**Product:** a 4 ft Class II Type A2 biosafety cabinet for the bench or a stand.

**Who and why**
- Cell-culture and clinical laboratories. It protects the user, the work and the room while open vessels are handled.

**Volume, price and maker**
- 2,000 a year, middle of the market.
- The maker is a laboratory-equipment firm with sheet-metal, welding, machining and finishing shops. It has the usual suppliers of plastics, rubber, glass, castings, extrusions and electronics.

**Size and mass**
- At most 1,520 wide, 860 deep and 1,750 mm high, without a stand.
- Clear working width at least 1,100 mm.
- At most 230 kg, for the installers' lifting gear.

**Air**
- NSF/ANSI 49 for Type A2: inflow at least 0.51 m/s at the 203 mm (8 in) working opening.
- Downflow at least 0.25 m/s.
- Shell tight at 500 Pa.
- Filters change from the front.

**Use**
- The front window opens at least 500 mm for loading, moves with at most 25 N and stays where it is left.
- At least 500 lux on the work surface.
- Ultraviolet disinfection, off whenever the window is not shut.
- The work surface carries 20 kg. The front edge takes a 200 N elbow without lasting damage.
- Holds and drains a 4 litre spill.
- Stands at a 10 degree tilt.

**Cleaning**
- Wiped with 70% ethanol, or with bleach and then rinsed.
- Loose work-area parts lift out without tools and can be autoclaved.

**Connections**
- 115 V, 60 Hz, at most 16 A, through an IEC C20 inlet; two duplex NEMA 5-15R outlets inside.
- One gas or vacuum point for 3/8 in hose, fed by a 1/4 in line; a drain for 1/2 in hose.
- A way in for cables and tubes of 3 to 12 mm.

# The design

**How much air, and which way it leaks**

I start with the air. The working opening is 1,232 by 203 mm, or 0.25 m². I aim for 0.53 m/s there, a little over the standard, which is 0.133 m³/s. Downflow at 0.28 m/s over about 1.23 by 0.63 m needs 0.22 m³/s. The blower therefore moves 0.35 m³/s. Just over six tenths goes back down on the work and the rest leaves through the exhaust filter.

Two blowers could each feed one filter, but their speeds would have to be kept in step as the filters load. One blower feeding one plenum puts the same pressure behind both filters, and a damper on the exhaust sets the split. A damper can only throttle, so the exhaust filter must pass more than the inflow when it is wide open. The supply filter is 1,219 x 457 x 78 mm and runs at about 0.44 m/s over its face. If media area follows depth, a 149 mm deep filter runs at about 0.84 m/s at the same pressure. A 305 x 610 filter would then pass 0.127 m³/s, which is too little. A 406 x 610 filter passes about 0.176 before outlet losses, so I take that.

The plenum holds contaminated air under pressure. If the outer shell formed its walls, every poor weld would leak into the room. I make it a separate box standing inside the suction space, so its leaks are drawn back to the blower. Used air comes up a 72 mm deep duct behind a slotted baffle. The shell is then under suction, and I close it with continuous welds, cable glands and a gasketed front cover.

**The leaning front**

A vertical front is simplest, but the user leans toward it. At 10 degrees the 768 mm pane gives 133 mm more head room at its top than at its foot. At 20 degrees the front would be only 433 mm from the back at filter height, and the supply filter reaches 513 mm. I keep 10 degrees.

The pane is 1,330 x 768 x 6 mm toughened glass. With its fittings the sash weighs 15.4 kg and pulls 149 N down the slope. A gas spring whose force grows by a fifth over its stroke, set right at mid-travel, would be about 14 N out of balance at either end, and with some 20 N of friction that breaks the 25 N limit. Two counterweights balance at every height. Each is a 50 x 50 x 380 mm steel bar in a PVC sleeve, hung on a 2 mm rope over an acetal pulley. They run between liner and side panel. Friction in the guides, pulleys and seals, an estimated 20 N, holds the sash. Travel is 560 mm along the slope.

The right-hand weight works two lever switches. The UV relay's coil is fed through the sash-shut switch and, in series with it, a sealed plunger switch that the pane's lower edge presses, so opening the sash cuts the lamp whatever the controller does. The plunger switch is bonded inside the right post, beside the sash bumper. If it comes off, its plunger is free and the lamp stays dark.

**Getting a filter out through the front**

Both filters sit between foam gaskets, 5 mm thick and clamped to 3.1. Three M8 bolts, captive in wall brackets, press the plenum down on the supply filter or raise it 13 mm. The gaskets take back 3.8 mm of that, so 9 mm is left to slide the filter out. Three bolts rather than four, because three points cannot rock. The exhaust filter hangs on a carrier drawn up by four roof bolts and lowered 8 mm for a change. The carrier's duct slides in a foam collar on the plenum, so each filter clamps independently.

The front cover is 1,274 mm wide, while the corner posts stand 1,240 mm apart. I cut the posts back behind the header to 1,292 mm, so that the cover comes out.

**The work area**

The tray is one drawn dish of 304 stainless, 12 mm deep, lifted by two knobs. A 16 mm hole in its floor, shut by a silicone stopper, lets a spill down into the pan. It rests on the baffle's foot and on a 40 x 20 x 2 mm box rail. With a 200 N elbow and a whole 20 kg load both at its middle, and half the tray's weight spread along it, the rail sees about 93 MPa, taken as simply supported. The perforated inlet grille hooks on a ledge in front of the rail and has seven ribs below. Under it, a pan falls 5 mm toward a side drain, behind the left panel, so the valve can be reached on a bench too.

Lamps sit outside the glass, under the header, away from spills. The UV tube stands before the baffle.

**Sheet, and what is not sheet**

Bleach and ethanol decide 304 for the liner and the sheet metal that I make for the air path, apart from the aluminium diffuser. Most of it is 1.5 mm. The liner's main sheets come to about 6.5 m², so 2 mm would add 26 kg. The painted header and exhaust cover are 1.2 mm DC01. The side panels are painted too, but of 1.5 mm aluminium, because steel ones would make the cabinet too heavy. Their stainless hinges can't be welded to aluminium, so they are riveted on.

At 2,000 a year, laser cutting and a press brake suit the large sheets, with bend radii of mostly one thickness and holes kept clear of bends. The perforated parts go to a turret punch. The tray and outlet boxes are pressed, because a seamless dish is easier to clean or to seal; they need sloped walls or generous radii. Posts, sash guides, handles, hangers and lip seals have one constant section each, so they are extruded and sawn. Feet, bezel and pulleys are moulded, with draft and even walls. Knobs and axles are turned, and most foam gaskets are die cut.

I buy the filters, the 370 W motor, the 240 mm wheel, lamps, switches, valves, hinges and outlets.

**Order of assembly**

Clinch nuts go in first, then the liner is welded. Glands and drain valve follow, then the towel catch. The supply filter slides in from the front, then the plenum with its blower and carrier, and then the exhaust filter. Diffuser, valve, outlets, tray and grille come next; then seals, posts, front cover, sash, weights and pulleys. Lamps, damper, exhaust cover and the electrical box on the roof follow. Header and side panels close it.

**Check against the brief**

- Width: met, 1,382 mm over the panel screws against 1,520. Depth: met, about 776 over feet and hinges against 860. Height: met, 1,567 against 1,750.
- Working width: met with the outlet covers shut, 1,232 mm between walls and 1,160 beside the gas valve, against 1,100. Missed at the outlets' height while both covers stand open, about 1,050. One outlet must sit higher than the other by more than a cover's 128 mm, so that open covers never face each other: 1,232 less one cover's 91 leaves 1,141, and both still shut by themselves. Its place among the side wall's openings, welds and cables has yet to be worked out.
- Mass: not shown yet, 226 kg as drawn against 230. Counterweights and stainless sheet weigh so much that side panels of 1.2 mm steel would bring it to 236. On their 2.0 m², 1.5 mm aluminium saves 2.0 x (9.4 - 4.1), about 10.6 kg. The result is still so close that sheet at the thick end of its tolerance could use up the last 4 kg. The order must limit the sheet's thickness, and the first cabinet must be weighed.
- Working opening: met, 203 mm. Loading: met, 551 against 500.
- Inflow and downflow: to be tested. I estimate that the damper covers 0.41 to 0.55 m/s of inflow, which leaves little above 0.51. The filter maker's data must confirm it.
- Tightness at 500 Pa: to be tested. Between its screws the front cover's gasket may be squeezed only 26%, against 33% nominal. The supply filter's gaskets may also fall to 26%, against 38%, which a leak scan must clear.
- Filter change from the front: met for the supply filter, missed for the exhaust filter. Both filters slide out forward, but the exhaust filter's bolts are turned from above, with the exhaust cover off. A clamp worked from the front needs a new carrier, which has yet to be worked out, so I ask the buyer: may these bolts stay on the roof?
- Sash force and holding: to be tested, estimated 20 to 22 N to move it, against an imbalance of about 1 N. Over the last 2 mm the pane also presses the plunger switch, whose spring may therefore take at most 25 - 22 = 3 N. A sash thrown open may put 165 MPa in the roof's front flange, under the 205 MPa yield.
- Light: to be tested, about 950 lux less up to a fifth lost in the glass.
- UV off with the sash open: to be tested. The weight's switch alone would let go only after the first few millimetres of opening, and until then UV-C could reach the user's eyes. The plunger switch is pressed by the pane itself: its free tip stands 70 mm up the slope and the shut pane's edge 68, so it is free once the pane is 70 - 68 = 2 mm up, and must let go before that. Its release has to be tested. Disinfection itself isn't shown: the 30 W tube's irradiance on the tray must be worked out and measured.
- 20 kg on the tray: rail met at 93 MPa against a yield of 205; the tray itself and the baffle's 1.5 mm foot are to be tested.
- 200 N elbow: to be tested. The grille reaches an estimated 180 MPa between its holes, a thin margin under yield.
- Spill: holding is met. Up to the front ledge the pan holds about 0.69 x 1.23 x 0.022 m, or over 18 litres against 4. Draining is met only in part: a thin film stays below the drain's bore, which starts 0.5 mm above the pan's lowest line, and is wiped up; what lands in the tray's dish runs through the stoppered hole into the pan. Without the hole it would have to be wiped up or tipped out. The dish's floor is flat, so its last film is wiped toward the hole.
- Tilt: to be tested, estimated to tip at 19 degrees.
- Cleaning: met for tray, grille and towel catch, which are 304, lift out without tools and can be autoclaved, if the chamber takes a length of 1,226 mm. The tray's silicone stopper pulls out by hand and stands the autoclave too. So does the port's EPDM ring. The foam port plug in an autoclave, the aluminium diffuser under bleach, and the ABS display frame and port sleeve under bleach and ethanol, are to be tested.
- Current: met, rated 12 A against 16; the two breakers' ratings add up to 5 + 10 = 15 A.
- Outlets and hose connections: met, though both duplex outlets share one 5 A breaker, and the drain's hose goes on only with the left panel open. Cables and tubes: a slit foam plug, to be tested at 3 and 12 mm.
- Cost: not costed, including the brushing of the large blanks' edges.

To the buyer: the model that follows doesn't have the new outlet height, nor an exhaust filter clamp worked from the front. The outlet height holds up its release, and so does your answer on the roof bolts.

design.py (build123d, millimetres) builds the pieces and their assembly, and ends with product, the parts list, where each made piece names the folder of its shop programs. Its other words: bodies: what moves as one, the first standing still; joins: how the copies of a body hold; joints: a tree, each at 0 in the pose drawn; stops: copies that meet at the end of a range; couples: gears, screws, belts and cables; followers: pushed along until they touch; cables: drawn only; order: each copy with the way it comes from, and how far; show: about six seconds of the product at work; bends: pressed aside as the other moves; carries: the load of its use; yearly: how many are made in a year; spec: the ratings, loads, sizes and flows of such a product; turn: leaves its place by turning. Part 1 of 3:

FILE: design.py
"""4 ft Class II Type A2 biosafety cabinet. Its back stands at x = 0 and the operator sits toward -x.

On the leaning front, u runs to the operator's right, s up the slope and n outward.
"""
from math import cos, degrees, radians, tan

from build123d import *


RIGHT, LEFT = SIDES = 1, -1
T, SKIN, PLATE, TUBE_WALL = 1.5, 1.2, 3, 2  # liner, painted steel, brackets, box tubes
EDGE_BREAK = 0.3  # on cut edges that a hand meets
WIDTH, HEIGHT, OVERALL_H = 1379, 1470, 1567
INNER, SIDE = 616, 686.5  # half widths: work area, side panels
WALL = INNER + T
LEAN, TOE = 10, -742  # the liner's front plane, and where it meets the floor
CHIN, NOTCH = 32, (-709, 17)  # the slant under the posts, and its corner in the side panel
PANEL_GAP, PANEL_LIFT, PANEL_SCREW_N, PANEL_SCREW_S = 4, 2, -17, (165, 1331)
HINGE_U, HINGE_Z, HINGE_RISE, PANEL_SWING = 640, (250, 1220), 4.5, 190
PANEL_T, RIVET_HOLE = 1.5, 3.3  # the side panels are aluminium, so their hinges are riveted on
POST_IN, POST_BOX, POST_D, POST_LIP_N, POST_WALL, POST_TOP, FOOT_N = 620, 668, 33, 21, 2.5, 1466, -26
POST_CUT_U, POST_CUT_S, POST_CUT_R = 646, 850, 8  # behind the header the posts are cut back, so that the plenum cover passes
POST_SCREW_U, POST_SCREW_S, POST_BOSS = 675, (110, 560, 1440), 5  # the wall is thicker where screws go in
HEADER_R, HEADER_TOP_N, HEADER_NOSE, HEADER_LIP = 2200, 37, (756, 45), (737, 34)
HEADER_SLOTS = [(-590, 12), (0, 26), (590, 12)]  # u and length, along its top edge
BAND_W, CHEEK_S, CHEEK_N, PIN_AT, PIN_D, PIN_SLOT = 8, 742, 4, (1457, 17), 10, 10.4
PORT_AT, PORT_D, RING_D, RING_SPIGOT = (-130, 114), 48, 72, 10
PLUG_D, PLUG_T, PLUG_HOLE, PLUG_SLIT = 50, 20, 2, 0.4

# Work area
DECK, BAFFLE_X, RAIL_X, NOSE_X, GRILLE_T = 66, -75, -586, -760, 2
PAN_Z, PAN_FALL, DRAIN_AT, DRAIN_BORE, NIPPLE_L = 8, 5, (-672, 15), 10, 20  # the pan falls toward the drain at its front
TRAY_L, TRAY_W, TRAY_RIM, DISH = 1220, 506, 22, 12
TRAY_X = RAIL_X + 1 + TRAY_W / 2
KNOB_AT, KNOB_D, KNOB_NECK, KNOB_H, KNOB_HEAD = [(-195, k * 550) for k in SIDES], 19, 10, 24, 7
STOPPER_AT, STOPPER_D = (-195, 490), 16  # lets a spill down into the pan, on the drain's side
RAIL, STAND_U, STAND_X = (40, 20), 632, (-620, -40)
GRILLE_RIB_Y, RIB_H, RIB_LEAD_IN, FINGER_AT, FINGER_D = range(-570, 571, 190), 16, 25, [(-692, k * 592) for k in SIDES], 20
SCREEN_X, SCREEN_H, SCREEN_PINS = -98, 50, [(-76, -500), (-76, 400)]  # the pins stand unevenly, so it fits one way only
DIFFUSER_FORE, DIFFUSER_AFT, PERFORATION, PERFORATION_GRID = (-568, 760), (BAFFLE_X, 700), (88, 3), (94, 9, 5, 133)
G14, G38, PIPE_PITCH = 13.16, 16.66, 1.337  # G1/4 and G3/8 pipe threads
OUTLET_AT, OUTLET_W, OUTLET_H, OUTLET_D, OUTLET_PITCH = (-300, 400), 80, 130, 28, 83.3
OUTLET_LAP, OUTLET_LEAD = 4, 17  # the cable enters the box from behind, along the wall
TAB_W, TAB_RISE, TAB_ROOT = 30, 14, -34
DISPLAY_AT, DISPLAY_PITCH, BEZEL_W, BEZEL_H, VALVE_AT = (-545, 410), 140, 96, 20, (-510, 250)
VALVE_STUB, VALVE_SEAL, SERVICE_ENTRY = 16, 2, (0, -628.5, 50)  # the installer's 1/4 in line comes in at the back
UV_X, UV_Z, UV_L, LAMP_L, SOCKET_L, END_PLAY, SOCKET_PEG = -103, 610, 895, 1199, 14, 1, -7  # T8 tubes with G13 caps
LAMP_AT, LAMP_SCREW_U, LAMP_SCREW_S, LAMP_LEAD_S = [(792, 33), (830, 33)], 640, (772, 811), 830
KEYPAD_U, KEYPAD_S, KEY_S = 655, 400, range(-130, 0, 25)
TAIL_U, TAIL_SLOT = 673.5, (22, 5)  # for the keypad's flat tail and its plug

# Sash, drawn at the working height
PANE_W, PANE_H, PANE_T, PANE_N = 1330, 768, 6, 14
SHUT_S, WORKING, TRAVEL = 68, 206, 560  # openings of 203 and 551
HANDLE_U, HANDLE_S, HANDLE_L = 320, 40, 75
HANGER_L, HANGER_H, HANGER_ROOM, ROPE_OFFSET, ROPE_HOLE = 22, 12, (2, 9), 3, 2.4
GUIDE_D, GUIDE_W, GUIDE_L, BUMPER_H = 12, 11, 1350, 10
WIPER_S, WIPER_U, WIPER_PRELOAD, SIDE_PRELOAD = 833, 620.5, 2.5, 1  # the lips are drawn free
PULLEY_S, PULLEY_R, PULLEY_W = 1440, 32, 12
AXLE_D, AXLE_COLLAR, AXLE_STEP, AXLE_L, AXLE_BORE = 10, 24, 21.8, 34.4, 6.6
WEIGHT, WEIGHT_PLAY, WEIGHT_TOP, CHANNEL_Z = (50, 50, 380), 1.5, 1320, (140, 1364)  # bright bar
SLEEVE, SLEEVE_WALL, SLEEVE_R = 53.2, 1.5, 3.5
EYE_RISE, EYE_TAP = 11, 21  # the eye bolts set each rope's length by 5 either way

# Air system
SHELF_Z, BEAM_Z, STEP_Z, ROOF_Z, APRON_S = 850, 799, 995, 1428, 806
SUPPLY, SUPPLY_X, RETAINER_REACH = (457, 1219, 78), -285, 18
EXHAUST, EXHAUST_AT = (406, 610, 149), (-260, 180)  # 16 x 24 in: it passes more than the inflow, and the damper trims it
FRAME_W, GASKET, GASKET_SET, COLLAR = 20, 5, 3.1, 10  # foam, free and clamped
PLENUM_LIFT, CARRIER_DROP = 13, 8  # the travels that free the filters
CLAMP_PAN, SPIGOT = (EXHAUST[0] + 4 * PLATE, EXHAUST[1] + 58, 40), (EXHAUST[0] - 46, EXHAUST[1] - 46, 48)
TOWER_Y, BRACKET_Z, BRACKET_REACH, LIFT_BAR, LIFT_PITCH = (-130, 490), 1060, 36, 30, 185
LIFT_AT = [(RIGHT, SUPPLY_X + LIFT_PITCH), (RIGHT, SUPPLY_X - LIFT_PITCH), (LEFT, SUPPLY_X)]
BLOWER_AT, SCROLL_W, THROAT, WHEEL_D, MOTOR_PCD, MOUNT_PCD = (-150, -350, 1225), 160, (-190, -20), 240, 131, 270
SCROLL_LOW, BLOWER_BEAM_Y, BLOWER_BEAM_W, INTAKE_R = -200, -480, 60, 98
COVER_U, COVER_S, COVER_N, COVER_GASKET, COVER_REST_U = 637, (839, 1473), 2, 3, 384
COVER_SCREW_U, COVER_SCREW_S, COVER_ROW, STOP_U = 628, range(910, 1411, 125), range(-576, 577, 128), 64
VENT_W, VENT_L, VENT_COUNT, DAMPER_TRAVEL, DAMPER_FORE, DAMPER_X = 40, 350, 7, 30, -455, -68
HOOD_W, HOOD_L = 430, 690

# Roof module
BOX, BOX_AT, LID_PLAY = (340, 200, 70), (-240, -450), 0.5
BOARD, BOARD_AT, BOARD_INSET, BOARD_Z, POLE = (130, 100, 1.6), (-15, -35), 5, 10, 3.75
PSU_AT, BALLAST_AT, STRIP_AT, MOTOR_LEAD_AT = (25, 55), (-72, 55), (105, 40), [(105, -50), (135, -25)]
EARTH_AT, LINER_EARTH_AT = (145, 70), (75, -75)
TERMINAL_AT = {"light": (57, 28), "UV": (57, 0), "outlets": (57, -28), "12 V": (-30, 42),
               "keypad": (-58, 25), "display": (-58, 4), "sash": (-58, -13), "motor": (-58, -29)}  # on the board
INLET_Y, SWITCH_Y, BREAKER_Y, PANEL_Z, LEAD_Z = 0, 60, (15, -30), 35, 15
MAINS_X, SIGNAL_X, UV_LEAD_X, LAMP_LEAD_Z, LAMP_LEAD_N, CLIP_H = -160, -365, -125, 1385, -16, 6  # where the looms run

UP, DOWN, FORE, AFT = (0, 0, 1), (0, 0, -1), (-1, 0, 0), (1, 0, 0)
FLIP = Rot(180, 0, 0)
FRONT = Plane((TOE, 0, 0), x_dir=(0, -1, 0), z_dir=(-1, 0, tan(radians(LEAN))))
ACROSS = Plane.XZ.offset(-INNER)
BLOWER = Plane(BLOWER_AT, x_dir=(0, -1, 0), z_dir=FORE).location
MODULE, EXHAUST_SEAT = Pos(*BOX_AT, ROOF_Z), Pos(*EXHAUST_AT, ROOF_Z)


def xz(s, n=0):
    point = FRONT.from_local_coords((0, s, n))
    return point.X, point.Z


def at_height(z, n=0):
    return TOE + z * tan(radians(LEAN)) - n / cos(radians(LEAN)), z


def at_chin(n):
    rise = tan(radians(CHIN))
    return at_height((NOTCH[1] + (NOTCH[0] - at_height(0, n)[0]) * rise) / (1 + rise * tan(radians(LEAN))), n)


def seat(point, way=UP):
    return Plane(point, z_dir=way).location


def on_front(u, s, n=0):
    return FRONT.location * Pos(u, s, n)


def on_side(side, x, z, u=WALL):
    """A place on a side wall, its z pointing out of the cabinet."""
    return Plane((x, -side * u, z), x_dir=AFT, z_dir=(0, -side, 0)).location


HEEL = NOTCH[0] + NOTCH[1] / tan(radians(CHIN)), 0
TROUGH_X = HEEL[0] - PAN_Z / tan(radians(CHIN))
PAN = Plane((0, 0, PAN_Z + PAN_FALL), x_dir=(-TROUGH_X, 0, PAN_FALL), z_dir=(-PAN_FALL, 0, -TROUGH_X)).offset(T).location
PULLEY_AT = xz(PULLEY_S, PANE_N - PULLEY_R)
WEIGHT_X, ROPE_U = PULLEY_AT[0] + PULLEY_R, WALL + WEIGHT_PLAY + SLEEVE / 2
CHANNEL_HALF, CHANNEL_U = SLEEVE / 2 + WEIGHT_PLAY + T, ROPE_U + SLEEVE / 2 + WEIGHT_PLAY
DUCT_X = BAFFLE_X / 2
SASH_S = SHUT_S + WORKING
STOP_S = SHUT_S + TRAVEL + PANE_H + BUMPER_H
BUMPER_PIN_U, BUMPER_PIN_S = POST_BOX - GUIDE_D / 2, SHUT_S - BUMPER_H - 2
SQUEEZE = (GASKET - GASKET_SET) / 2  # gaskets are drawn free, sunk into both faces
PLENUM_Z = SHELF_Z + SUPPLY[2] + 2 * GASKET_SET
CARRIER_Z = ROOF_Z - T - EXHAUST[2] - 2 * GASKET_SET - PLATE
TOWER_Z = CARRIER_Z - CARRIER_DROP - PLENUM_LIFT - COLLAR - 2
MOUTH = BLOWER_AT[1] - TOWER_Y[0]
LAMP_U = LAMP_L / 2 + END_PLAY + SOCKET_L
CHEEK_U = WIDTH / 2 - SKIN
OUTLET_U, OUTLET_ENTRY = WALL + 3 + OUTLET_D, seat((OUTLET_W / 2 + OUTLET_LAP, 0, OUTLET_LEAD), AFT)
MOTOR_HOLES, MOUNT_HOLES = list(PolarLocations(MOTOR_PCD / 2, 4)), list(PolarLocations(MOUNT_PCD / 2, 4, 45))
SCROLL_SCREW_X = [BLOWER_AT[0] - SCROLL_W / 2 + k * (SCROLL_W / 2 + 16) for k in SIDES]
LIP_WAY = (Vector(xz(*HEADER_LIP)) - Vector(xz(*HEADER_NOSE))).normalized()
LIP_IN = Vector(-LIP_WAY.Y, LIP_WAY.X)
LIP_AT = Vector(xz(*HEADER_NOSE)) + LIP_WAY * 10 + LIP_IN * SKIN

# Screws in clinch nuts: the thickness that they clamp, and their places on the sheet that carries the nuts
# Those that pierce the shell go in with thread sealant
LOCK_M4, LOCK_M5 = 0.5, 0.6  # toothed washers: they lock what shakes, and earth what is painted
M5_SEATS = {
    "right panel": (PANEL_T + LOCK_M5, [on_side(RIGHT, *xz(PANEL_SCREW_S[0], PANEL_SCREW_N), SIDE - SKIN)]),
    "left panel": (PANEL_T + LOCK_M5, [on_side(LEFT, *xz(s, PANEL_SCREW_N), SIDE - SKIN) for s in PANEL_SCREW_S]),
    "cover right": (COVER_N + T, [on_front(COVER_SCREW_U, s) for s in COVER_SCREW_S]),
    "cover left": (COVER_N + T, [on_front(-COVER_SCREW_U, s) for s in COVER_SCREW_S]),
    "cover foot": (COVER_N + T, [on_front(u, COVER_S[0] + 10) for u in COVER_ROW]),
    "cover head": (COVER_N + T, [on_front(u, COVER_S[1] - 10) for u in COVER_ROW if abs(u) != STOP_U]),
    "retainer": (T, [seat((SUPPLY_X - SUPPLY[0] / 2 - RETAINER_REACH, y, SHELF_Z)) for y in (-450, 0, 450)]),
    "diffuser front": (SKIN, [seat((DIFFUSER_FORE[0] - 14, k * 400, BEAM_Z), DOWN) for k in SIDES]),
    "diffuser rear": (SKIN, [seat((BAFFLE_X, k * 400, 686), FORE) for k in SIDES]),
    "scroll": (T + LOCK_M5, [seat((x, TOWER_Y[0], BLOWER_AT[2] + z), (0, -1, 0)) for x in SCROLL_SCREW_X for z in (THROAT[0] + 20, THROAT[1] - 20)]),
    "scroll foot": (T + LOCK_M5, [seat((x, BLOWER_BEAM_Y + k * 15, BLOWER_AT[2] + SCROLL_LOW)) for x in SCROLL_SCREW_X for k in SIDES]),
    "mount": (PLATE + LOCK_M5, [BLOWER * Pos(0, 0, SCROLL_W + T) * p for p in MOUNT_HOLES]),
    "stop": (COVER_N + T + PLATE, [on_front(k * STOP_U, COVER_S[1] - 10) for k in SIDES]),
}
HOOD_SEATS = [EXHAUST_SEAT * p for p in GridLocations(HOOD_W - 80, HOOD_L + 32, 2, 2)]
MODULE_SEATS = [MODULE * Pos(k * 135, -k * 70) for k in SIDES]
EARTH_SEATS = [MODULE * Pos(*EARTH_AT, T), MODULE * Pos(*LINER_EARTH_AT)]
EARTH_TOPS = [p * Pos(0, 0, LOCK_M4 + 3.2) for p in EARTH_SEATS]  # the incoming earth has the first nut to itself; a second holds the rest
OUTLETS = [on_side(k, *OUTLET_AT, OUTLET_U) * FLIP for k in SIDES]
OUTLET_SEATS = [p * q for p in OUTLETS for q in GridLocations(0, OUTLET_PITCH, 1, 2)]
PANEL_HINGES = [Plane((0, -k * HINGE_U, z), x_dir=(0, 0, -k), z_dir=AFT).location for k in SIDES for z in HINGE_Z]
COVER_HINGES = [Plane((OUTLET_AT[0] + OUTLET_W / 2, -k * INNER, OUTLET_AT[1]), x_dir=(0, 0, k), z_dir=(0, k, 0)).location for k in SIDES]
HINGE_HOLES = [Pos(k * 16, 12) for k in SIDES]
RIVET_HOLES = [Pos(k * 7, -14) for k in SIDES]  # a wide open panel's rivets pass between the hinge screws
RIVET_SEATS = [p * q for p in PANEL_HINGES for q in RIVET_HOLES]
PANEL_HINGE_SEATS, COVER_HINGE_SEATS = ([p * q for p in hinges for q in HINGE_HOLES] for hinges in (PANEL_HINGES, COVER_HINGES))
EMPTY_SEAT = on_side(RIGHT, *xz(PANEL_SCREW_S[1], PANEL_SCREW_N), SIDE - SKIN)  # the right panel's upper hole has no screw
HEADER_SEATS = [seat((LIP_AT.X, -k * (LAMP_U - 12), LIP_AT.Y), (-LIP_IN.X, 0, -LIP_IN.Y)) for k in SIDES]
POST_SEATS = [on_front(k * POST_SCREW_U, s, -T) * FLIP for k in SIDES for s in POST_SCREW_S]
LAMP_SEATS = [on_front(k * LAMP_SCREW_U, s, POST_D + T) for k in SIDES for s in LAMP_SCREW_S]
DISPLAY_SEATS = [on_side(RIGHT, *DISPLAY_AT) * Pos(0, k * DISPLAY_PITCH / 2) for k in SIDES]
LID_SEATS = [MODULE * seat((k * (BOX[0] / 2 + LID_PLAY + SKIN), y, BOX[2] - 10), (k, 0, 0)) for k in SIDES for y in (-75, 75)]
ROOF_BOLTS = [EXHAUST_SEAT * p for p in GridLocations(EXHAUST[0] - 36, EXHAUST[1] + 20, 2, 2)]
WELD_PINS = [PAN * Pos(*at) for at in SCREEN_PINS]
REST_STUDS = [on_front(k * COVER_REST_U, COVER_S[0] - 2, -T) for k in SIDES]  # the unscrewed plenum cover stands on them
DAMPER_STUDS = [Pos(DAMPER_X, EXHAUST_AT[1] + k * 200, ROOF_Z) for k in SIDES]
HEADER_STUDS = [on_side(k, *xz(*PIN_AT), CHEEK_U) * FLIP for k in SIDES]
BOARD_HOLES = list(GridLocations(BOARD[0] - 2 * BOARD_INSET, BOARD[1] - 2 * BOARD_INSET, 2, 2))
UNIT_SEATS = [MODULE * Pos(*at, T) * Pos(k * dx, k * dy) for at, dx, dy in ((PSU_AT, 42, 0), (BALLAST_AT, 42, 0), (STRIP_AT, 0, 36)) for k in SIDES]
SOCKETS = [on_side(k, *xz(*at), LAMP_U) * FLIP for at in LAMP_AT for k in SIDES] + [on_side(k, UV_X, UV_Z, UV_L / 2 + END_PLAY + SOCKET_L) * FLIP for k in SIDES]
SWITCHES = [on_side(RIGHT, WEIGHT_X + SLEEVE / 2 + 8, z + 35, CHANNEL_U)
            for z in (WEIGHT_TOP - 3, WEIGHT_TOP - WEIGHT[2] - WORKING - 15)]  # sash shut; sash too high
SWITCH_HOLES = [Pos(18, -8), Pos(18, -8 - 25.4)]
UV_SWITCH, UV_SWITCH_ENTRY = on_front(643, SHUT_S, PANE_N) * Rot(-90, 0, 0), on_front(643, 55)  # between side seal and sash bumper
BOX_LEADS = {RIGHT: (MAINS_X, SIGNAL_X, UV_LEAD_X), LEFT: (MAINS_X, SIGNAL_X)}
WALL_LEADS = {RIGHT: [(x, ROOF_Z + LEAD_Z) for x in BOX_LEADS[RIGHT]], LEFT: [(DUCT_X, ROOF_Z + LEAD_Z)]}
GROMMETS = {  # each on the outer face of its sheet; none lies between the shell and the room
    "Right wall": [on_side(RIGHT, *at) for at in WALL_LEADS[RIGHT]] + [seat(SERVICE_ENTRY, AFT), UV_SWITCH_ENTRY],
    "Left wall": [on_side(LEFT, *at) for at in WALL_LEADS[LEFT]],
    "Baffle": [seat((BAFFLE_X, -k * (UV_L / 2 + 60), UV_Z), FORE) for k in SIDES],
    "Module box": [seat((x, BOX_AT[1] - k * BOX[1] / 2, ROOF_Z + LEAD_Z), (0, -k, 0)) for k in SIDES for x in BOX_LEADS[k]],
}
GLANDS = [  # each cable enters the shell through a gas-tight gland of its own: display, UV, outlets, motor supply and speed signal
    on_side(RIGHT, *DISPLAY_AT), on_side(RIGHT, DUCT_X, UV_Z),
    *[p * Pos(0, 0, -T) * OUTLET_ENTRY for p in OUTLETS], *[MODULE * Pos(*at) for at in MOTOR_LEAD_AT],
]
CLINCH_M3, CLINCH_M4, CLINCH_M5, CLINCH_M6, WELD_NUT_PILOT, GROMMET_D, GLAND_HOLE = 4.2, 5.4, 6.4, 8.7, 10.5, 12, 12.2


def m5(*keys):
    return [place for key in keys for place in M5_SEATS[key][1]]


COVER_SEATS = m5("cover right", "cover left", "cover foot", "cover head", "stop")


# Sheet-metal features
def bent(plane, length, t, *points):
    """Bent sheet that lies to the left of the points. A third number is a bend's inside radius, if that isn't t."""
    near = [Vector(p[0], p[1]) for p in points]
    lefts = [Vector(a.Y - b.Y, b.X - a.X).normalized() for a, b in zip(near, near[1:])]
    far = [p + (a + b) * t / (1 + a.dot(b)) for p, a, b in zip(near, lefts[:1] + lefts, lefts + lefts[-1:])]
    bends = [((*p, t)[2], a.cross(b).Z > 0) for p, a, b in zip(points[1:], lefts, lefts[1:])]
    with BuildSketch(plane) as section:
        with BuildLine():
            FilletPolyline(near, radius=[r + t if outside else r for r, outside in bends])
            FilletPolyline(far, radius=[r if outside else r + t for r, outside in bends])
            Line(near[0], far[0])
            Line(near[-1], far[-1])
        make_face()
    extrude(section.sketch, length, dir=plane.z_dir)


def plate(plane, t, *corners, mode=Mode.ADD):
    with BuildSketch(plane) as outline:
        Polygon(*corners, align=None)
    extrude(outline.sketch, t, dir=plane.z_dir, mode=mode)


def flange(plane, t, a, b, height, lip=0, trim=None, relief=0, radius=None):
    """Folds the edge a-b of a plate (counter-clockwise) up, or down for a negative height; a positive lip points outward."""
    a, b = plane.from_local_coords(a), plane.from_local_coords(b)
    way, length, r = (a - b).normalized(), (a - b).length, radius or t
    start, end = trim or (2 * t + 0.2,) * 2
    section = Plane(b, x_dir=plane.z_dir.cross(way), z_dir=way)
    plate(section.offset(-relief), length + 2 * relief, *rectangle(-r - t, 0, 0, t), mode=Mode.SUBTRACT)
    legs = [(0 if height > 0 else -t, y, r) for y in (0, height)]
    bent(section.offset(end), length - start - end, t, (-r - 2 * t, 0), *legs, *([(lip, height)] if lip else []))


def rectangle(x0, y0, x1, y1):
    return [(x0, y0), (x1, y0), (x1, y1), (x0, y1)]


def pan(length, width, t, *flanges):
    """A rectangular plate with a (height, lip) flange, or None, on its -y, +x, +y and -x edge."""
    corners = rectangle(-length / 2, -width / 2, length / 2, width / 2)
    plate(Plane.XY, t, *corners)
    for a, b, legs in zip(corners, corners[1:] + corners, flanges):
        if legs:
            flange(Plane.XY, t, a, b, *legs)


def holes(d, places, reach=6):
    with Locations(*places):
        Cylinder(d / 2, 2 * reach, mode=Mode.SUBTRACT)


def turned(*profile):
    with BuildSketch(Plane.XZ) as half:
        Polygon(*profile, align=None)
    revolve(half.sketch, Axis.Z)


def disc(d, z0, z1, mode=Mode.ADD):
    with Locations((0, 0, (z0 + z1) / 2)):
        Cylinder(d / 2, z1 - z0, mode=mode)


def block(length, width, z0, z1, mode=Mode.ADD):
    with Locations((0, 0, (z0 + z1) / 2)):
        Box(length, width, z1 - z0, mode=mode)


def box_tube(width, height, length):
    with BuildSketch(Plane.YZ) as section:
        RectangleRounded(width, height, TUBE_WALL + 1)
        offset(amount=-TUBE_WALL, mode=Mode.SUBTRACT)
    extrude(section.sketch, length / 2, both=True)


def hexagon(af, z0, z1):
    with BuildSketch(Plane.XY.offset(z0)) as outline:
        RegularPolygon(af / 2, 6, major_radius=False)
    extrude(outline.sketch, z1 - z0)


def handed(part, side):
    return part if side == RIGHT else part.mirror(Plane.XZ)


# Liner
def make_wall(side):
    face, top = Plane.XZ.offset(INNER), HEIGHT - 3
    with BuildPart() as wall:
        plate(face, T, (0, 0), (0, top), at_height(top), at_chin(0), HEEL)
        flange(face, T, at_height(top), at_chin(0), SIDE - SKIN - INNER, lip=-26, trim=(6, 4), relief=6, radius=2 * T)
        flange(face, T, (0, 0), (0, top), HINGE_U - 3 - INNER, trim=(6, 0))
        flange(face, T, HEEL, (0, 0), 45, trim=(8 if side == RIGHT else 38, 4), relief=10, radius=2 * T)  # stands on the bench or bolts to a stand
        holes(9, [Pos(x, -STAND_U) for x in STAND_X])
        plate(FRONT, -T, *rectangle(ROPE_U - 7, PULLEY_S - 33, ROPE_U + 7, PULLEY_S + 33), mode=Mode.SUBTRACT)  # its ends keep the rope on
        with Locations(on_front(SIDE, PULLEY_S, PANE_N - PULLEY_R - 5)):
            Box(8, 24, 28, mode=Mode.SUBTRACT)  # for a socket on the axle bolt
        with Locations(on_side(RIGHT, *OUTLET_AT)):
            Box(OUTLET_W, OUTLET_H, 4 * T, mode=Mode.SUBTRACT)
        holes(CLINCH_M5, m5("right panel", "cover right") + [EMPTY_SEAT])
        holes(AXLE_BORE, [on_side(RIGHT, *PULLEY_AT)])
        holes(CLINCH_M4, COVER_HINGE_SEATS + PANEL_HINGE_SEATS)
        holes(3, [on_side(RIGHT, RAIL_X, DECK - T - RAIL[1] / 2)])  # vents the rail for welding
        holes(4.5, POST_SEATS)
        holes(5, [on_front(POST_SCREW_U, LAMP_LEAD_S)])
        holes(GROMMET_D, [on_side(RIGHT, *at) for at in WALL_LEADS[side]])
        if side == RIGHT:
            holes(PORT_D, [on_side(RIGHT, *PORT_AT)])
            holes(13.5, [on_side(RIGHT, *VALVE_AT)])
            holes(4.5, DISPLAY_SEATS)
            holes(GROMMET_D, [seat(SERVICE_ENTRY, AFT), UV_SWITCH_ENTRY])
            holes(GLAND_HOLE, GLANDS[:2])
            with BuildSketch(on_front(TAIL_U, KEYPAD_S)):
                SlotOverall(*TAIL_SLOT, rotation=90)
            extrude(amount=-T, mode=Mode.SUBTRACT)
        else:
            holes(DRAIN_BORE, [on_side(RIGHT, *DRAIN_AT)])
    return handed(wall.part, side)


def make_back():
    """Back wall and spill pan, with a ledge that the grille hooks behind."""
    ledge = at_chin(0)[1]
    with BuildPart() as back:
        bent(ACROSS, 2 * INNER, T, (NOSE_X - 4, ledge + 11), (NOSE_X - 4, ledge), at_chin(0), (TROUGH_X, PAN_Z), (0, PAN_Z + PAN_FALL), (0, ROOF_Z))
    return back.part


def make_roof():
    with BuildPart() as roof:
        bent(ACROSS, 2 * INNER, T, xz(COVER_S[1]), at_height(ROOF_Z - T), (-T, ROOF_Z - T))
        with Locations(EXHAUST_SEAT):
            Box(EXHAUST[0] - 2 * FRAME_W, EXHAUST[1] - 2 * FRAME_W, 4 * T, mode=Mode.SUBTRACT)
        holes(CLINCH_M5, m5("cover head", "stop"))
        holes(6.6, ROOF_BOLTS)
        holes(5, HOOD_SEATS + MODULE_SEATS)  # studs, which leave no way through the shell
        holes(4, EARTH_SEATS[1:])
        holes(GLAND_HOLE, GLANDS[4:])
    return roof.part


def make_shelf():
    stop = SUPPLY_X + SUPPLY[0] / 2 + T
    with BuildPart() as shelf:
        bent(ACROSS, 2 * INNER, T, (stop, SHELF_Z + 12), (stop, SHELF_Z), at_height(SHELF_Z), xz(APRON_S))
        with Locations((SUPPLY_X, 0, SHELF_Z)):
            Box(SUPPLY[0] - 2 * FRAME_W, SUPPLY[1] - 2 * FRAME_W, 4 * T, mode=Mode.SUBTRACT)
        holes(CLINCH_M5, m5("cover foot", "retainer"))
        holes(4, REST_STUDS)
    return shelf.part


def make_shelf_beam():
    """Closes shelf and apron to a box, which then bears the filter's front gasket"""
    aft = SUPPLY_X - SUPPLY[0] / 2 + FRAME_W - 2.5
    with BuildPart() as beam:
        bent(ACROSS, 2 * INNER, T, (at_height(BEAM_Z + T, -T)[0], BEAM_Z), (aft, BEAM_Z), (aft, SHELF_Z - T))
        holes(CLINCH_M5, m5("diffuser front"))
    return beam.part


def make_baffle():
    with BuildPart() as baffle:
        bent(ACROSS, 2 * INNER, T, (BAFFLE_X, SHELF_Z - T), (BAFFLE_X, DECK - T), (BAFFLE_X - 21, DECK - T))
        with BuildSketch(Plane.YZ.offset(BAFFLE_X)), Locations((0, DECK + 36)), GridLocations(80, 18, 14, 2):
            SlotOverall(68, 8)
        extrude(amount=T, mode=Mode.SUBTRACT)
        holes(CLINCH_M5, m5("diffuser rear"))
        holes(GROMMET_D, GROMMETS["Baffle"])
    return baffle.part


def make_rail():
    """Carries the tray's front edge and the grille"""
    with BuildPart() as rail:
        box_tube(*RAIL, 2 * INNER)
    return rail.part


def make_channel(side):
    """Guides a counterweight, and has a floor that catches it; the right one has tabs for the sash switches"""
    face = Plane.XZ.offset(CHANNEL_U)
    fore, aft, (low, high) = WEIGHT_X - CHANNEL_HALF, WEIGHT_X + CHANNEL_HALF, CHANNEL_Z
    leg = WALL - CHANNEL_U
    tabs = [(p.position.Z - 56, p.position.Z + 12) for p in reversed(SWITCHES)]
    with BuildPart() as channel:
        plate(face, T, *rectangle(fore, low, aft, high))
        flange(face, T, (fore, high), (fore, low), leg, trim=(0, 4))
        flange(face, T, (fore, low), (aft, low), leg, trim=(4, 4))
        if side == RIGHT:
            flange(face, T, (aft, low), (aft, tabs[0][0]), -25, trim=(4, 3))
            flange(face, T, (aft, tabs[0][1]), (aft, tabs[1][0]), -25, trim=(3, 3))
            for z0, z1 in tabs:
                plate(face, T, *rectangle(aft, z0, aft + 36, z1))
            holes(4.5, [p * q for p in SWITCHES for q in SWITCH_HOLES])
        else:
            flange(face, T, (aft, low), (aft, high), -25, trim=(4, 0))
    return handed(channel.part, side)


def make_angle(t, width, upright, reach, hole, peg=None):
    """A plain bracket: its foot lies on z = 0 round the hole, and its upright's back at x = reach."""
    with BuildPart() as angle:
        bent(Plane.XZ.offset(-width / 2), width, t, (-14, 0), (reach, 0), (reach, upright))
        holes(hole, [Pos()])
        if peg:
            holes(3.2, [Pos(peg)])
    return angle.part


def make_lift_bracket():
    with BuildPart() as bracket:
        plate(Plane.XY, PLATE, *rectangle(-14, -19, BRACKET_REACH, 19))
        holes(9, [Pos()])
    return bracket.part


def make_lift_rib():
    """A pair stands on each lift bracket and takes its moment up the wall"""
    with BuildPart() as rib:
        plate(Plane.XZ.offset(-PLATE / 2), PLATE, (-14, 0), (BRACKET_REACH, 0), (BRACKET_REACH, 290), (16, 290), (16, 60), (-14, 10))
    return rib.part


def make_axle_pad():
    """Doubles the wall behind a pulley's axle"""
    low, high = ROOF_Z - 65, ROOF_Z - 2 * T
    with BuildPart() as pad:
        plate(Plane.XZ, PLATE, at_height(low, -5), (PULLEY_AT[0] + 70, low), (PULLEY_AT[0] + 70, high), at_height(high, -5))
        holes(CLINCH_M6, [on_side(RIGHT, *PULLEY_AT, 0)])
    return pad.part


def make_retainer():
    return make_angle(T, 40, 25, RETAINER_REACH, 5.5)


def make_uv_bracket():
    return make_angle(T, 32, 22, BAFFLE_X - UV_X, 4.5, SOCKET_PEG)


# Work area
def make_tray(trim=0):
    """Seamless dished work surface; with trim stock it is the shape as drawn, before piercing."""
    with BuildPart() as tray:
        block(TRAY_W + 2 * trim, TRAY_L + 2 * trim, -T, 0)
        for z, grow, mode in ((-T, T * tan(radians(22.5)), Mode.ADD), (0, 0, Mode.SUBTRACT)):
            with BuildSketch(Plane.XY.offset(z)):
                RectangleRounded(TRAY_W - 2 * (TRAY_RIM - grow), TRAY_L - 2 * (TRAY_RIM - grow), 30 + grow)
            extrude(amount=-DISH, taper=45, mode=mode)
        for z, radius in ((0, 6 + T), (-T, 6), (-DISH, 6), (-DISH - T, 6 + T)):
            level = tray.faces().filter_by(Plane.XY).filter_by_position(Axis.Z, z - 0.1, z + 0.1)[0]
            fillet((level.inner_wires() or level.wires())[0].edges(), radius)
        if not trim:
            holes(5.5, [Pos(*at, -DISH) for at in KNOB_AT])
            holes(STOPPER_D, [Pos(*STOPPER_AT, -DISH)])
    return tray.part


def make_knob():
    with BuildPart() as knob:
        disc(KNOB_NECK, 0, KNOB_H)
        disc(KNOB_D, KNOB_H - KNOB_HEAD, KNOB_H)
        fillet(knob.edges().filter_by(GeomType.CIRCLE).group_by(SortBy.RADIUS)[-1], 2)
        disc(5, 0, 12.5, Mode.SUBTRACT)
        disc(4.2, 0, 15.5, Mode.SUBTRACT)
    return knob.part


def make_grille():
    ledge, top = at_chin(0)[1] + T, DECK - T + GRILLE_T
    with BuildPart() as grille:
        bent(Plane.XZ.offset(-TRAY_L / 2), TRAY_L, GRILLE_T, (RAIL_X - 1, top), (NOSE_X, top, 16), (NOSE_X, ledge), (NOSE_X + 18, ledge))
        with BuildSketch(Plane.XY.offset(top)):
            with Locations([(RAIL_X - 28 - 9.5 * row, 2.75 * (-1) ** row) for row in range(7)]), GridLocations(0, 11, 1, 108):
                Circle(4)
            with Locations((NOSE_X + 32, 0)), GridLocations(0, 22, 1, 54):  # secondary holes under the forearms
                Circle(3)
            with Locations(FINGER_AT):
                Circle(FINGER_D / 2)
        extrude(amount=-GRILLE_T, mode=Mode.SUBTRACT)
    return grille.part


def make_grille_rib():
    """Bears a leaning elbow; its end stands before the rail and keeps the grille on its ledge"""
    fore, aft = NOSE_X + 20, RAIL_X - RAIL[0] / 2 - 1
    with BuildPart() as rib:
        plate(Plane.XZ.offset(-GRILLE_T / 2), GRILLE_T, (fore, 0), (fore, -6), (fore + 30, -RIB_H), (aft - RIB_H * tan(radians(RIB_LEAD_IN)), -RIB_H), (aft, 0))
    return rib.part


def slope(a, b):
    """The plane through the middle of a-b, a line in the side view."""
    a, b = Vector(a[0], 0, a[1]), Vector(b[0], 0, b[1])
    return Plane((a + b) / 2, x_dir=b - a, z_dir=(b - a).cross(Vector(0, 1, 0)))


def make_towel_screen():
    """Drops over two pins in the pan and closes the gap under the baffle; the tray keeps it down"""
    with BuildPart() as screen:
        bent(ACROSS.offset(3), 2 * INNER - 6, SKIN, (SCREEN_X, SCREEN_H), (SCREEN_X, 0), (SCREEN_X + 42, 0))
        with BuildSketch(Plane.YZ.offset(SCREEN_X)), Locations((0, 27)), GridLocations(13, 0, 92, 1):
            SlotOverall(37, 10, rotation=90)
        extrude(amount=SKIN, mode=Mode.SUBTRACT)
        holes(8, SCREEN_PINS)
    return screen.part


def make_diffuser():
    """Its slotted front wall feeds the curtain of clean air behind the sash."""
    fore = DIFFUSER_FORE[0]
    with BuildPart() as diffuser:
        bent(ACROSS.offset(2), 2 * INNER - 4, SKIN, (BAFFLE_X, 676), DIFFUSER_AFT, DIFFUSER_FORE, (fore, BEAM_Z), (fore - 24, BEAM_Z))
        holes(6, m5("diffuser front", "diffuser rear"))
        with BuildSketch(Plane.YZ.offset(fore)), Locations((0, (DIFFUSER_FORE[1] + BEAM_Z) / 2)), GridLocations(12, 0, 100, 1):
            SlotOverall(22, 6, rotation=90)
        extrude(amount=-SKIN, mode=Mode.SUBTRACT)
        with BuildSketch(slope(DIFFUSER_FORE, DIFFUSER_AFT)), GridLocations(*PERFORATION_GRID):
            SlotOverall(*PERFORATION)
        extrude(amount=2 * T, both=True, mode=Mode.SUBTRACT)
    return diffuser.part


def make_port_sleeve():
    bore, length = PORT_D / 2, SIDE - SKIN - 1 - WALL
    with BuildPart() as sleeve:
        turned((bore, 0), (RING_D / 2, 0), (RING_D / 2, 2.5), (bore + 2.5, 2.5), (bore + 1.3, length), (bore - 1.2, length))
        fillet(sleeve.edges().filter_by(GeomType.CIRCLE).group_by(Axis.Z)[1].sort_by(SortBy.RADIUS)[0], 1.2)
    return sleeve.part


def make_port_ring():
    grip = PORT_D / 2 + 0.6
    with BuildPart() as ring:
        turned((grip - 3, -RING_SPIGOT), (grip, -RING_SPIGOT), (grip, 0), (RING_D / 2, 0), (RING_D / 2, 4.5), (grip - 3, 4.5))
        fillet(ring.edges().group_by(Axis.Z)[-1].sort_by(SortBy.LENGTH)[-1], 3.5)
    return ring.part


def make_port_plug():
    """One of two layers of closed-cell foam. A tube or cord is laid in through the slit; the narrower sleeve squeezes it shut."""
    with BuildPart() as plug:
        with BuildSketch():
            Circle(PLUG_D / 2)
            Circle(PLUG_HOLE / 2, mode=Mode.SUBTRACT)
            Rectangle(PLUG_D, PLUG_SLIT, align=(Align.MAX, Align.CENTER), mode=Mode.SUBTRACT)
        extrude(amount=PLUG_T)
    return plug.part


def outlet_cup(inset, height):
    with BuildPart() as cup:
        with BuildSketch(Plane.XY.offset(inset)):
            RectangleRounded(OUTLET_W + 2 * (OUTLET_LAP - inset), OUTLET_H + 2 * (OUTLET_LAP - inset), 10 - inset)
        extrude(amount=height - inset)
        fillet(cup.edges().group_by(Axis.Z)[0], 6 - inset)
    return cup.part


def make_outlet_box():
    """Drawn without a seam and welded to the wall all round: it is part of the gas-tight shell"""
    with BuildPart() as box:
        for inset, mode in ((0, Mode.ADD), (T, Mode.SUBTRACT)):
            add(outlet_cup(inset, OUTLET_U + T - WALL), mode=mode)
        holes(CLINCH_M4, GridLocations(0, OUTLET_PITCH, 1, 2))
        holes(GLAND_HOLE, [OUTLET_ENTRY])
    return box.part


def make_outlet_cover():
    with BuildPart() as cover:
        with BuildSketch():
            RectangleRounded(OUTLET_W - 2, OUTLET_H - 2, 2)
            with Locations((TAB_ROOT + 2, 0)):
                Rectangle(TAB_W, TAB_W + 2 * T, align=(Align.MAX, Align.CENTER), mode=Mode.SUBTRACT)
        extrude(amount=T)
        bent(Plane.XZ.offset(-TAB_W / 2), TAB_W, T, (TAB_ROOT - TAB_RISE, -TAB_RISE), (TAB_ROOT, 0), (TAB_ROOT + 4, 0))  # a gloved finger gets under this tab
    return cover.part


def make_bezel():
    with BuildPart() as bezel:
        with BuildSketch() as outline:
            Polygon(*[(k * x, k * y) for k in SIDES for x, y in ((0, -90), (BEZEL_W / 2, -65), (BEZEL_W / 2, 65))])
            fillet(outline.vertices(), 8)
        extrude(amount=BEZEL_H, taper=3)
        fillet(bezel.edges().group_by(Axis.Z)[-1], 4)
        offset(amount=-2.5, openings=bezel.faces().sort_by(Axis.Z)[0])
        block(62, 102, 0, BEZEL_H, Mode.SUBTRACT)
        with GridLocations(0, DISPLAY_PITCH, 1, 2):
            Cone(4.3, 4.5, BEZEL_H - 2, align=(Align.CENTER, Align.CENTER, Align.MIN))
            Cone(1.7, 1.5, BEZEL_H - 2, align=(Align.CENTER, Align.CENTER, Align.MIN), mode=Mode.SUBTRACT)
    return bezel.part


# Air system
def make_frame(size, t):
    """A flat frame with a filter's footprint: gaskets and the plenum's foot."""
    with BuildPart() as frame:
        block(*size[:2], 0, t)
        block(size[0] - 2 * FRAME_W, size[1] - 2 * FRAME_W, 0, t, Mode.SUBTRACT)
    return frame.part


def make_supply_gasket():
    return make_frame(SUPPLY, GASKET)


def make_exhaust_gasket():
    return make_frame(EXHAUST, GASKET)


def make_collar_gasket():
    """Lies on the plenum and hugs the carrier's spigot, which slides in it"""
    with BuildPart() as gasket:
        block(*EXHAUST[:2], 0, COLLAR)
        block(SPIGOT[0] - 2.5, SPIGOT[1] - 2.5, 0, COLLAR, Mode.SUBTRACT)
    return gasket.part


def make_plenum_frame():
    return make_frame(SUPPLY, T)


def make_carrier():
    """The roof bolts draw it up under the exhaust filter, or push it down so that the filter slides out to the front"""
    with BuildPart() as carrier:
        pan(*CLAMP_PAN[:2], PLATE, *[CLAMP_PAN[2:]] * 3)
        with BuildSketch():
            RectangleRounded(*SPIGOT[:2], 2 * T)
        extrude(amount=PLATE, mode=Mode.SUBTRACT)
        holes(CLINCH_M6, [EXHAUST_SEAT.inverse() * p for p in ROOF_BOLTS])
    return carrier.part


def make_spigot_half():
    """Two make a duct that stiffens the carrier and telescopes into the plenum"""
    x, y = SPIGOT[0] / 2, SPIGOT[1] / 2
    with BuildPart() as half:
        bent(Plane.XY.offset(PLATE - SPIGOT[2]), SPIGOT[2], T, (0, -y), (x, -y), (x, y), (0, y))
    return half.part


def make_exhaust_seat():
    """Welded on the roof: it backs the exhaust filter's gasket, and with the damper off leaves its whole face open for the leak scan"""
    with BuildPart() as exhaust_seat:
        pan(*CLAMP_PAN[:2], PLATE, *[CLAMP_PAN[2:]] * 4)
        block(EXHAUST[0] - 2 * FRAME_W, EXHAUST[1] - 2 * FRAME_W, 0, PLATE, Mode.SUBTRACT)
        holes(6.6, [EXHAUST_SEAT.inverse() * p for p in ROOF_BOLTS])
        holes(5, [EXHAUST_SEAT.inverse() * p for p in DAMPER_STUDS])
    return exhaust_seat.part


def make_lift_bar():
    """Carries the lift bolts' nuts, and leads their force to the plenum's plates"""
    with BuildPart() as bar:
        box_tube(LIFT_BAR, LIFT_BAR, SUPPLY[0])
        holes(WELD_NUT_PILOT, [Pos(k * LIFT_PITCH, 0, LIFT_BAR / 2) for k in (-1, 0, 1)])
    return bar.part


PLENUM_OUTLINE = [(SUPPLY[1] / 2, PLENUM_Z + T), (SUPPLY[1] / 2, STEP_Z), (TOWER_Y[1], STEP_Z), (TOWER_Y[1], TOWER_Z),
                  (TOWER_Y[0], TOWER_Z), (TOWER_Y[0], STEP_Z), (-SUPPLY[1] / 2, STEP_Z), (-SUPPLY[1] / 2, PLENUM_Z + T)]
LIFTS = [Pos(x, -k * (INNER - BRACKET_REACH)) * Rot(0, 0, -k * 90) for k, x in LIFT_AT]


def make_plenum_wrap():
    with BuildPart() as wrap:
        bent(Plane.YZ.offset(SUPPLY_X - SUPPLY[0] / 2 + T), SUPPLY[0] - 2 * T, T, *PLENUM_OUTLINE)
        with Locations((*EXHAUST_AT, TOWER_Z)):
            Box(EXHAUST[0] - 2 * FRAME_W, EXHAUST[1] - 2 * FRAME_W, 4 * T, mode=Mode.SUBTRACT)
        with Locations(BLOWER * Pos(MOUTH, sum(THROAT) / 2, SCROLL_W / 2)):
            Box(4 * T, THROAT[1] - THROAT[0], SCROLL_W, mode=Mode.SUBTRACT)
        holes(CLINCH_M5, m5("scroll"))
    return wrap.part


def make_plenum_plate():
    with BuildPart() as side:
        plate(Plane.YZ, T, *PLENUM_OUTLINE)
    return side.part


def make_blower_beam():
    """Spans the plenum from plate to plate, and carries the scroll's feet"""
    near, far, top = BLOWER_BEAM_Y + BLOWER_BEAM_W / 2, BLOWER_BEAM_Y - BLOWER_BEAM_W / 2, BLOWER_AT[2] + SCROLL_LOW
    with BuildPart() as beam:
        bent(Plane.YZ.offset(SUPPLY_X - SUPPLY[0] / 2), SUPPLY[0], T, (near, STEP_Z), (near, top), (far, top), (far, STEP_Z))
        holes(CLINCH_M5, m5("scroll foot"))
    return beam.part


def make_scroll():
    with BuildPart() as scroll:
        bent(Plane.XY, SCROLL_W, T, (MOUTH, THROAT[1]), (-132, THROAT[1], 12), (-132, 150, 130), (170, 150, 150), (170, THROAT[0], 175), (MOUTH, THROAT[0]))
    return scroll.part


def make_scroll_plate(motor_side):
    face = Plane.XY.offset(SCROLL_W if motor_side else -T)
    low, high, outward = SCROLL_LOW, THROAT[1] + 10, 26 if motor_side else T - 26
    with BuildPart() as side:
        with BuildSketch(face) as outline:
            Polygon((MOUTH, low), (180, low), (180, 160), (-145, 160), (-145, high), (MOUTH, high), align=None)
            fillet([v for v in outline.vertices() if v.Y > 0], 135)
            Circle(WHEEL_D / 2 + 4 if motor_side else INTAKE_R + 10, mode=Mode.SUBTRACT)
        extrude(amount=T)
        flange(face, T, (MOUTH, high), (MOUTH, low), outward, trim=(0, 4))
        flange(face, T, (MOUTH, low), (180, low), outward, trim=(4, 0))
        holes(6.5, [BLOWER.inverse() * p for p in m5("scroll", "scroll foot")])
        holes(CLINCH_M5, [BLOWER.inverse() * p for p in m5("mount")])
    return side.part


def make_motor_mount():
    with BuildPart() as mount:
        disc(MOUNT_PCD + 18, 0, PLATE)
        holes(16, [Pos()])
        holes(5.5, MOUNT_HOLES + MOTOR_HOLES)
    return mount.part


def make_plenum_cover():
    with BuildPart() as cover:
        plate(FRONT.offset(COVER_N), T, *rectangle(-COVER_U, COVER_S[0], COVER_U, COVER_S[1]))
        holes(6, COVER_SEATS)
    return cover.part

def make_cover_gasket():
    with BuildPart() as gasket:
        with BuildSketch(FRONT.offset((COVER_N - COVER_GASKET) / 2)), Locations((0, sum(COVER_S) / 2)):
            Rectangle(2 * COVER_U, COVER_S[1] - COVER_S[0])
            Rectangle(2 * (COVER_U - FRAME_W), COVER_S[1] - COVER_S[0] - 2 * FRAME_W, mode=Mode.SUBTRACT)
        extrude(amount=COVER_GASKET)
        holes(6, COVER_SEATS)
    return gasket.part


def vents():
    with Locations(EXHAUST_SEAT), GridLocations(0, 2 * VENT_W, 1, VENT_COUNT):
        Box(VENT_L, VENT_W, 4 * T, mode=Mode.SUBTRACT)


def make_damper_plate():
    """The damper's fixed half; both halves lift off their studs"""
    with BuildPart() as fixed:
        plate(Plane.XY.offset(ROOF_Z), T, *rectangle(DAMPER_FORE, EXHAUST_AT[1] - 304, DAMPER_X + 10, EXHAUST_AT[1] + 304))
        vents()
        holes(5.3, DAMPER_STUDS)
    return fixed.part


def make_damper():
    with BuildPart() as damper:
        plate(Plane.XY.offset(ROOF_Z), T, *rectangle(DAMPER_FORE, EXHAUST_AT[1] - 300, DAMPER_X + 10, EXHAUST_AT[1] + 274))
        vents()
        with BuildSketch(*[p * Pos(0, -DAMPER_TRAVEL / 2) for p in DAMPER_STUDS]):
            SlotCenterToCenter(DAMPER_TRAVEL, 5.3, rotation=90)
        extrude(amount=T, mode=Mode.SUBTRACT)
    return damper.part


HOOD = Pos(*EXHAUST_AT, OVERALL_H) * FLIP


def make_exhaust_cover():
    """Open toward the back, so that nothing laid on the roof blocks the exhaust."""
    rise = OVERALL_H - ROOF_Z - SKIN
    with BuildPart() as cover:
        pan(HOOD_W, HOOD_L, SKIN, (rise, 26), None, (rise, 26), (rise,))
        holes(6, [HOOD.inverse() * p for p in HOOD_SEATS])
    return cover.part


# Sash; its long sections are drawn in (u, n) or (s, n)
def make_pane():
    with BuildPart() as pane:
        with BuildSketch():
            RectangleRounded(PANE_W, PANE_H, 2, align=(Align.CENTER, Align.MIN))
        extrude(amount=PANE_T)
    return pane.part


def make_handle():
    with BuildPart() as handle:
        with BuildSketch(Plane.YZ) as section:
            Polygon((-12, 0), (12, 0), (12, 22), (2, 22), (2, 19), (9, 19), (9, 3), (-12, 3), align=None)
            fillet(section.vertices(), 1.2)
        extrude(amount=HANDLE_L / 2, both=True)
    return handle.part


def make_hanger():
    """Bonded over the pane's top edge; the rope runs straight in, to a swaged stop in its chamber"""
    with BuildPart() as hanger:
        with BuildSketch(Plane.YZ) as section:
            Polygon((-22, 3.1), (0, 3.1), (0, 0), (HANGER_H, 0), (HANGER_H, 5.1), (-22, 5.1), align=None)
            mirror(about=Plane.XZ)
            Polygon(*rectangle(HANGER_ROOM[0], -3.1, HANGER_ROOM[1], 3.1), align=None, mode=Mode.SUBTRACT)
            fillet(section.vertices().filter_by(lambda v: abs(v.X) > 1), 0.5)
        extrude(amount=HANGER_L / 2, both=True)
        holes(ROPE_HOLE, [seat((ROPE_OFFSET, HANGER_H, 0), (0, 1, 0))])
    return hanger.part


def make_guide():
    with BuildPart() as guide:
        with BuildSketch(Plane.XZ):
            Rectangle(GUIDE_D, GUIDE_W, align=(Align.MAX, Align.CENTER))
            with Locations((-2, 0)):
                Rectangle(GUIDE_D, PANE_T + 0.6, align=(Align.MAX, Align.CENTER), mode=Mode.SUBTRACT)
        extrude(amount=-GUIDE_L)
    return guide.part


def make_sash_bumper():
    with BuildPart() as bumper:
        Box(GUIDE_D, BUMPER_H, GUIDE_W, align=(Align.MAX, Align.MAX, Align.CENTER))
    return bumper.part


def make_wiper():
    """Seals the gap behind the pane. Its lip lies 60 degrees off square, so it wedges neither way"""
    tip = PANE_N - PANE_T / 2 + WIPER_PRELOAD
    with BuildPart() as wiper:
        with BuildSketch(Plane.YZ) as section:
            Polygon((-18, 0), (0, 0), (0, 2), (-21.5, tip), (-22, tip - 1), (-4, 2), (-18, 2), align=None)
            fillet(section.vertices().group_by(Axis.Y)[1], 0.5)
        extrude(amount=WIPER_U, both=True)
    return wiper.part


def make_side_seal():
    """Closes the gap between the pane and a wall's flange, from the sill up to the wiper's end"""
    tip = PANE_N - PANE_T / 2 + SIDE_PRELOAD
    with BuildPart() as seal:
        with BuildSketch(Plane.XZ) as section:
            Polygon((0, 0), (10, 0), (10, 1.5), (1.5, 1.5), (1.5, 7), (9, tip - 0.9), (8.5, tip), (0, 7.5), align=None)
            fillet(section.vertices().group_by(Axis.X)[1], 0.8)
        extrude(amount=(WIPER_S - SHUT_S + BUMPER_H) / 2, both=True)
    return seal.part


def make_sash_stop():
    face = COVER_N + T
    with BuildPart() as stop:
        bent(Plane.XZ.offset(-STOP_U - 20), 2 * STOP_U + 40, PLATE, xz(STOP_S, PANE_N + 8), xz(STOP_S, face), xz(COVER_S[1], face))
        holes(6, m5("stop"), 8)
    return stop.part


def make_pulley():
    root, half, bore = PULLEY_R - 1, PULLEY_W / 2, AXLE_D / 2 + 0.15
    with BuildPart() as pulley:
        turned((bore, 0), (root, 0), (root, 0.6), (root + 4, 2.4), (root + 4, 4), (root - 1.5, 4), (root - 2, 1.5), (8.2, 1.5), (8, half), (bore, half))
        fillet(pulley.edges().filter_by(GeomType.CIRCLE).filter_by_position(Axis.Z, 0.5, 2), 0.8)
        mirror(about=Plane.XY)
    return pulley.part


def make_axle():
    with BuildPart() as axle:
        disc(AXLE_COLLAR, 0, AXLE_STEP)
        disc(AXLE_D, 0, AXLE_L)
        Hole(AXLE_BORE / 2)
    return axle.part


def make_counterweight():
    with BuildPart() as weight:
        block(*WEIGHT[:2], -WEIGHT[2], 0)
        fillet(weight.edges().filter_by(Axis.Z), 2)
        Hole(3, EYE_TAP)
        Hole(2.5, EYE_TAP + 4)
    return weight.part


def make_weight_sleeve():
    """The weight's plastic running face"""
    with BuildPart() as sleeve:
        with BuildSketch():
            RectangleRounded(SLEEVE, SLEEVE, SLEEVE_R)
            offset(amount=-SLEEVE_WALL, mode=Mode.SUBTRACT)
        extrude(amount=-WEIGHT[2])
    return sleeve.part


# Outside
UPRIGHT = Plane(FRONT.origin, x_dir=FRONT.z_dir, z_dir=FRONT.y_dir).location  # posts and feet are drawn in (n, u, s)
IN_POST = UPRIGHT.inverse()
CHIN_PLANE = Plane(IN_POST * seat((NOTCH[0], 0, NOTCH[1]), (tan(radians(CHIN)), 0, 1)))
POST_HOLLOW = POST_D - POST_WALL - POST_BOSS, SIDE - POST_BOX - 2 * POST_WALL
POST_HOLLOW_AT = POST_BOSS + POST_HOLLOW[0] / 2, (POST_BOX + SIDE) / 2


def post_section():
    with BuildSketch() as section:
        Polygon((0, POST_BOX), (POST_D - POST_WALL, POST_BOX), (POST_D - POST_WALL, POST_IN + POST_WALL), (POST_LIP_N, POST_IN + POST_WALL),
                (POST_LIP_N, POST_IN), (POST_D, POST_IN), (POST_D, SIDE), (CHEEK_N, SIDE), (0, SIDE - 1), align=None)
        with Locations((PANE_N, POST_BOX - GUIDE_D / 2)), GridLocations(GUIDE_W + 2, 0, 2, 1):
            Rectangle(2, GUIDE_D)  # ribs for the sash guide
        fillet(section.vertices().group_by(Axis.X)[-1], 2)
        with Locations((POST_D - POST_BOSS / 2, LAMP_SCREW_U)):
            Rectangle(POST_BOSS, 10)
        with Locations(POST_HOLLOW_AT):
            Rectangle(*POST_HOLLOW, mode=Mode.SUBTRACT)
    return section.sketch
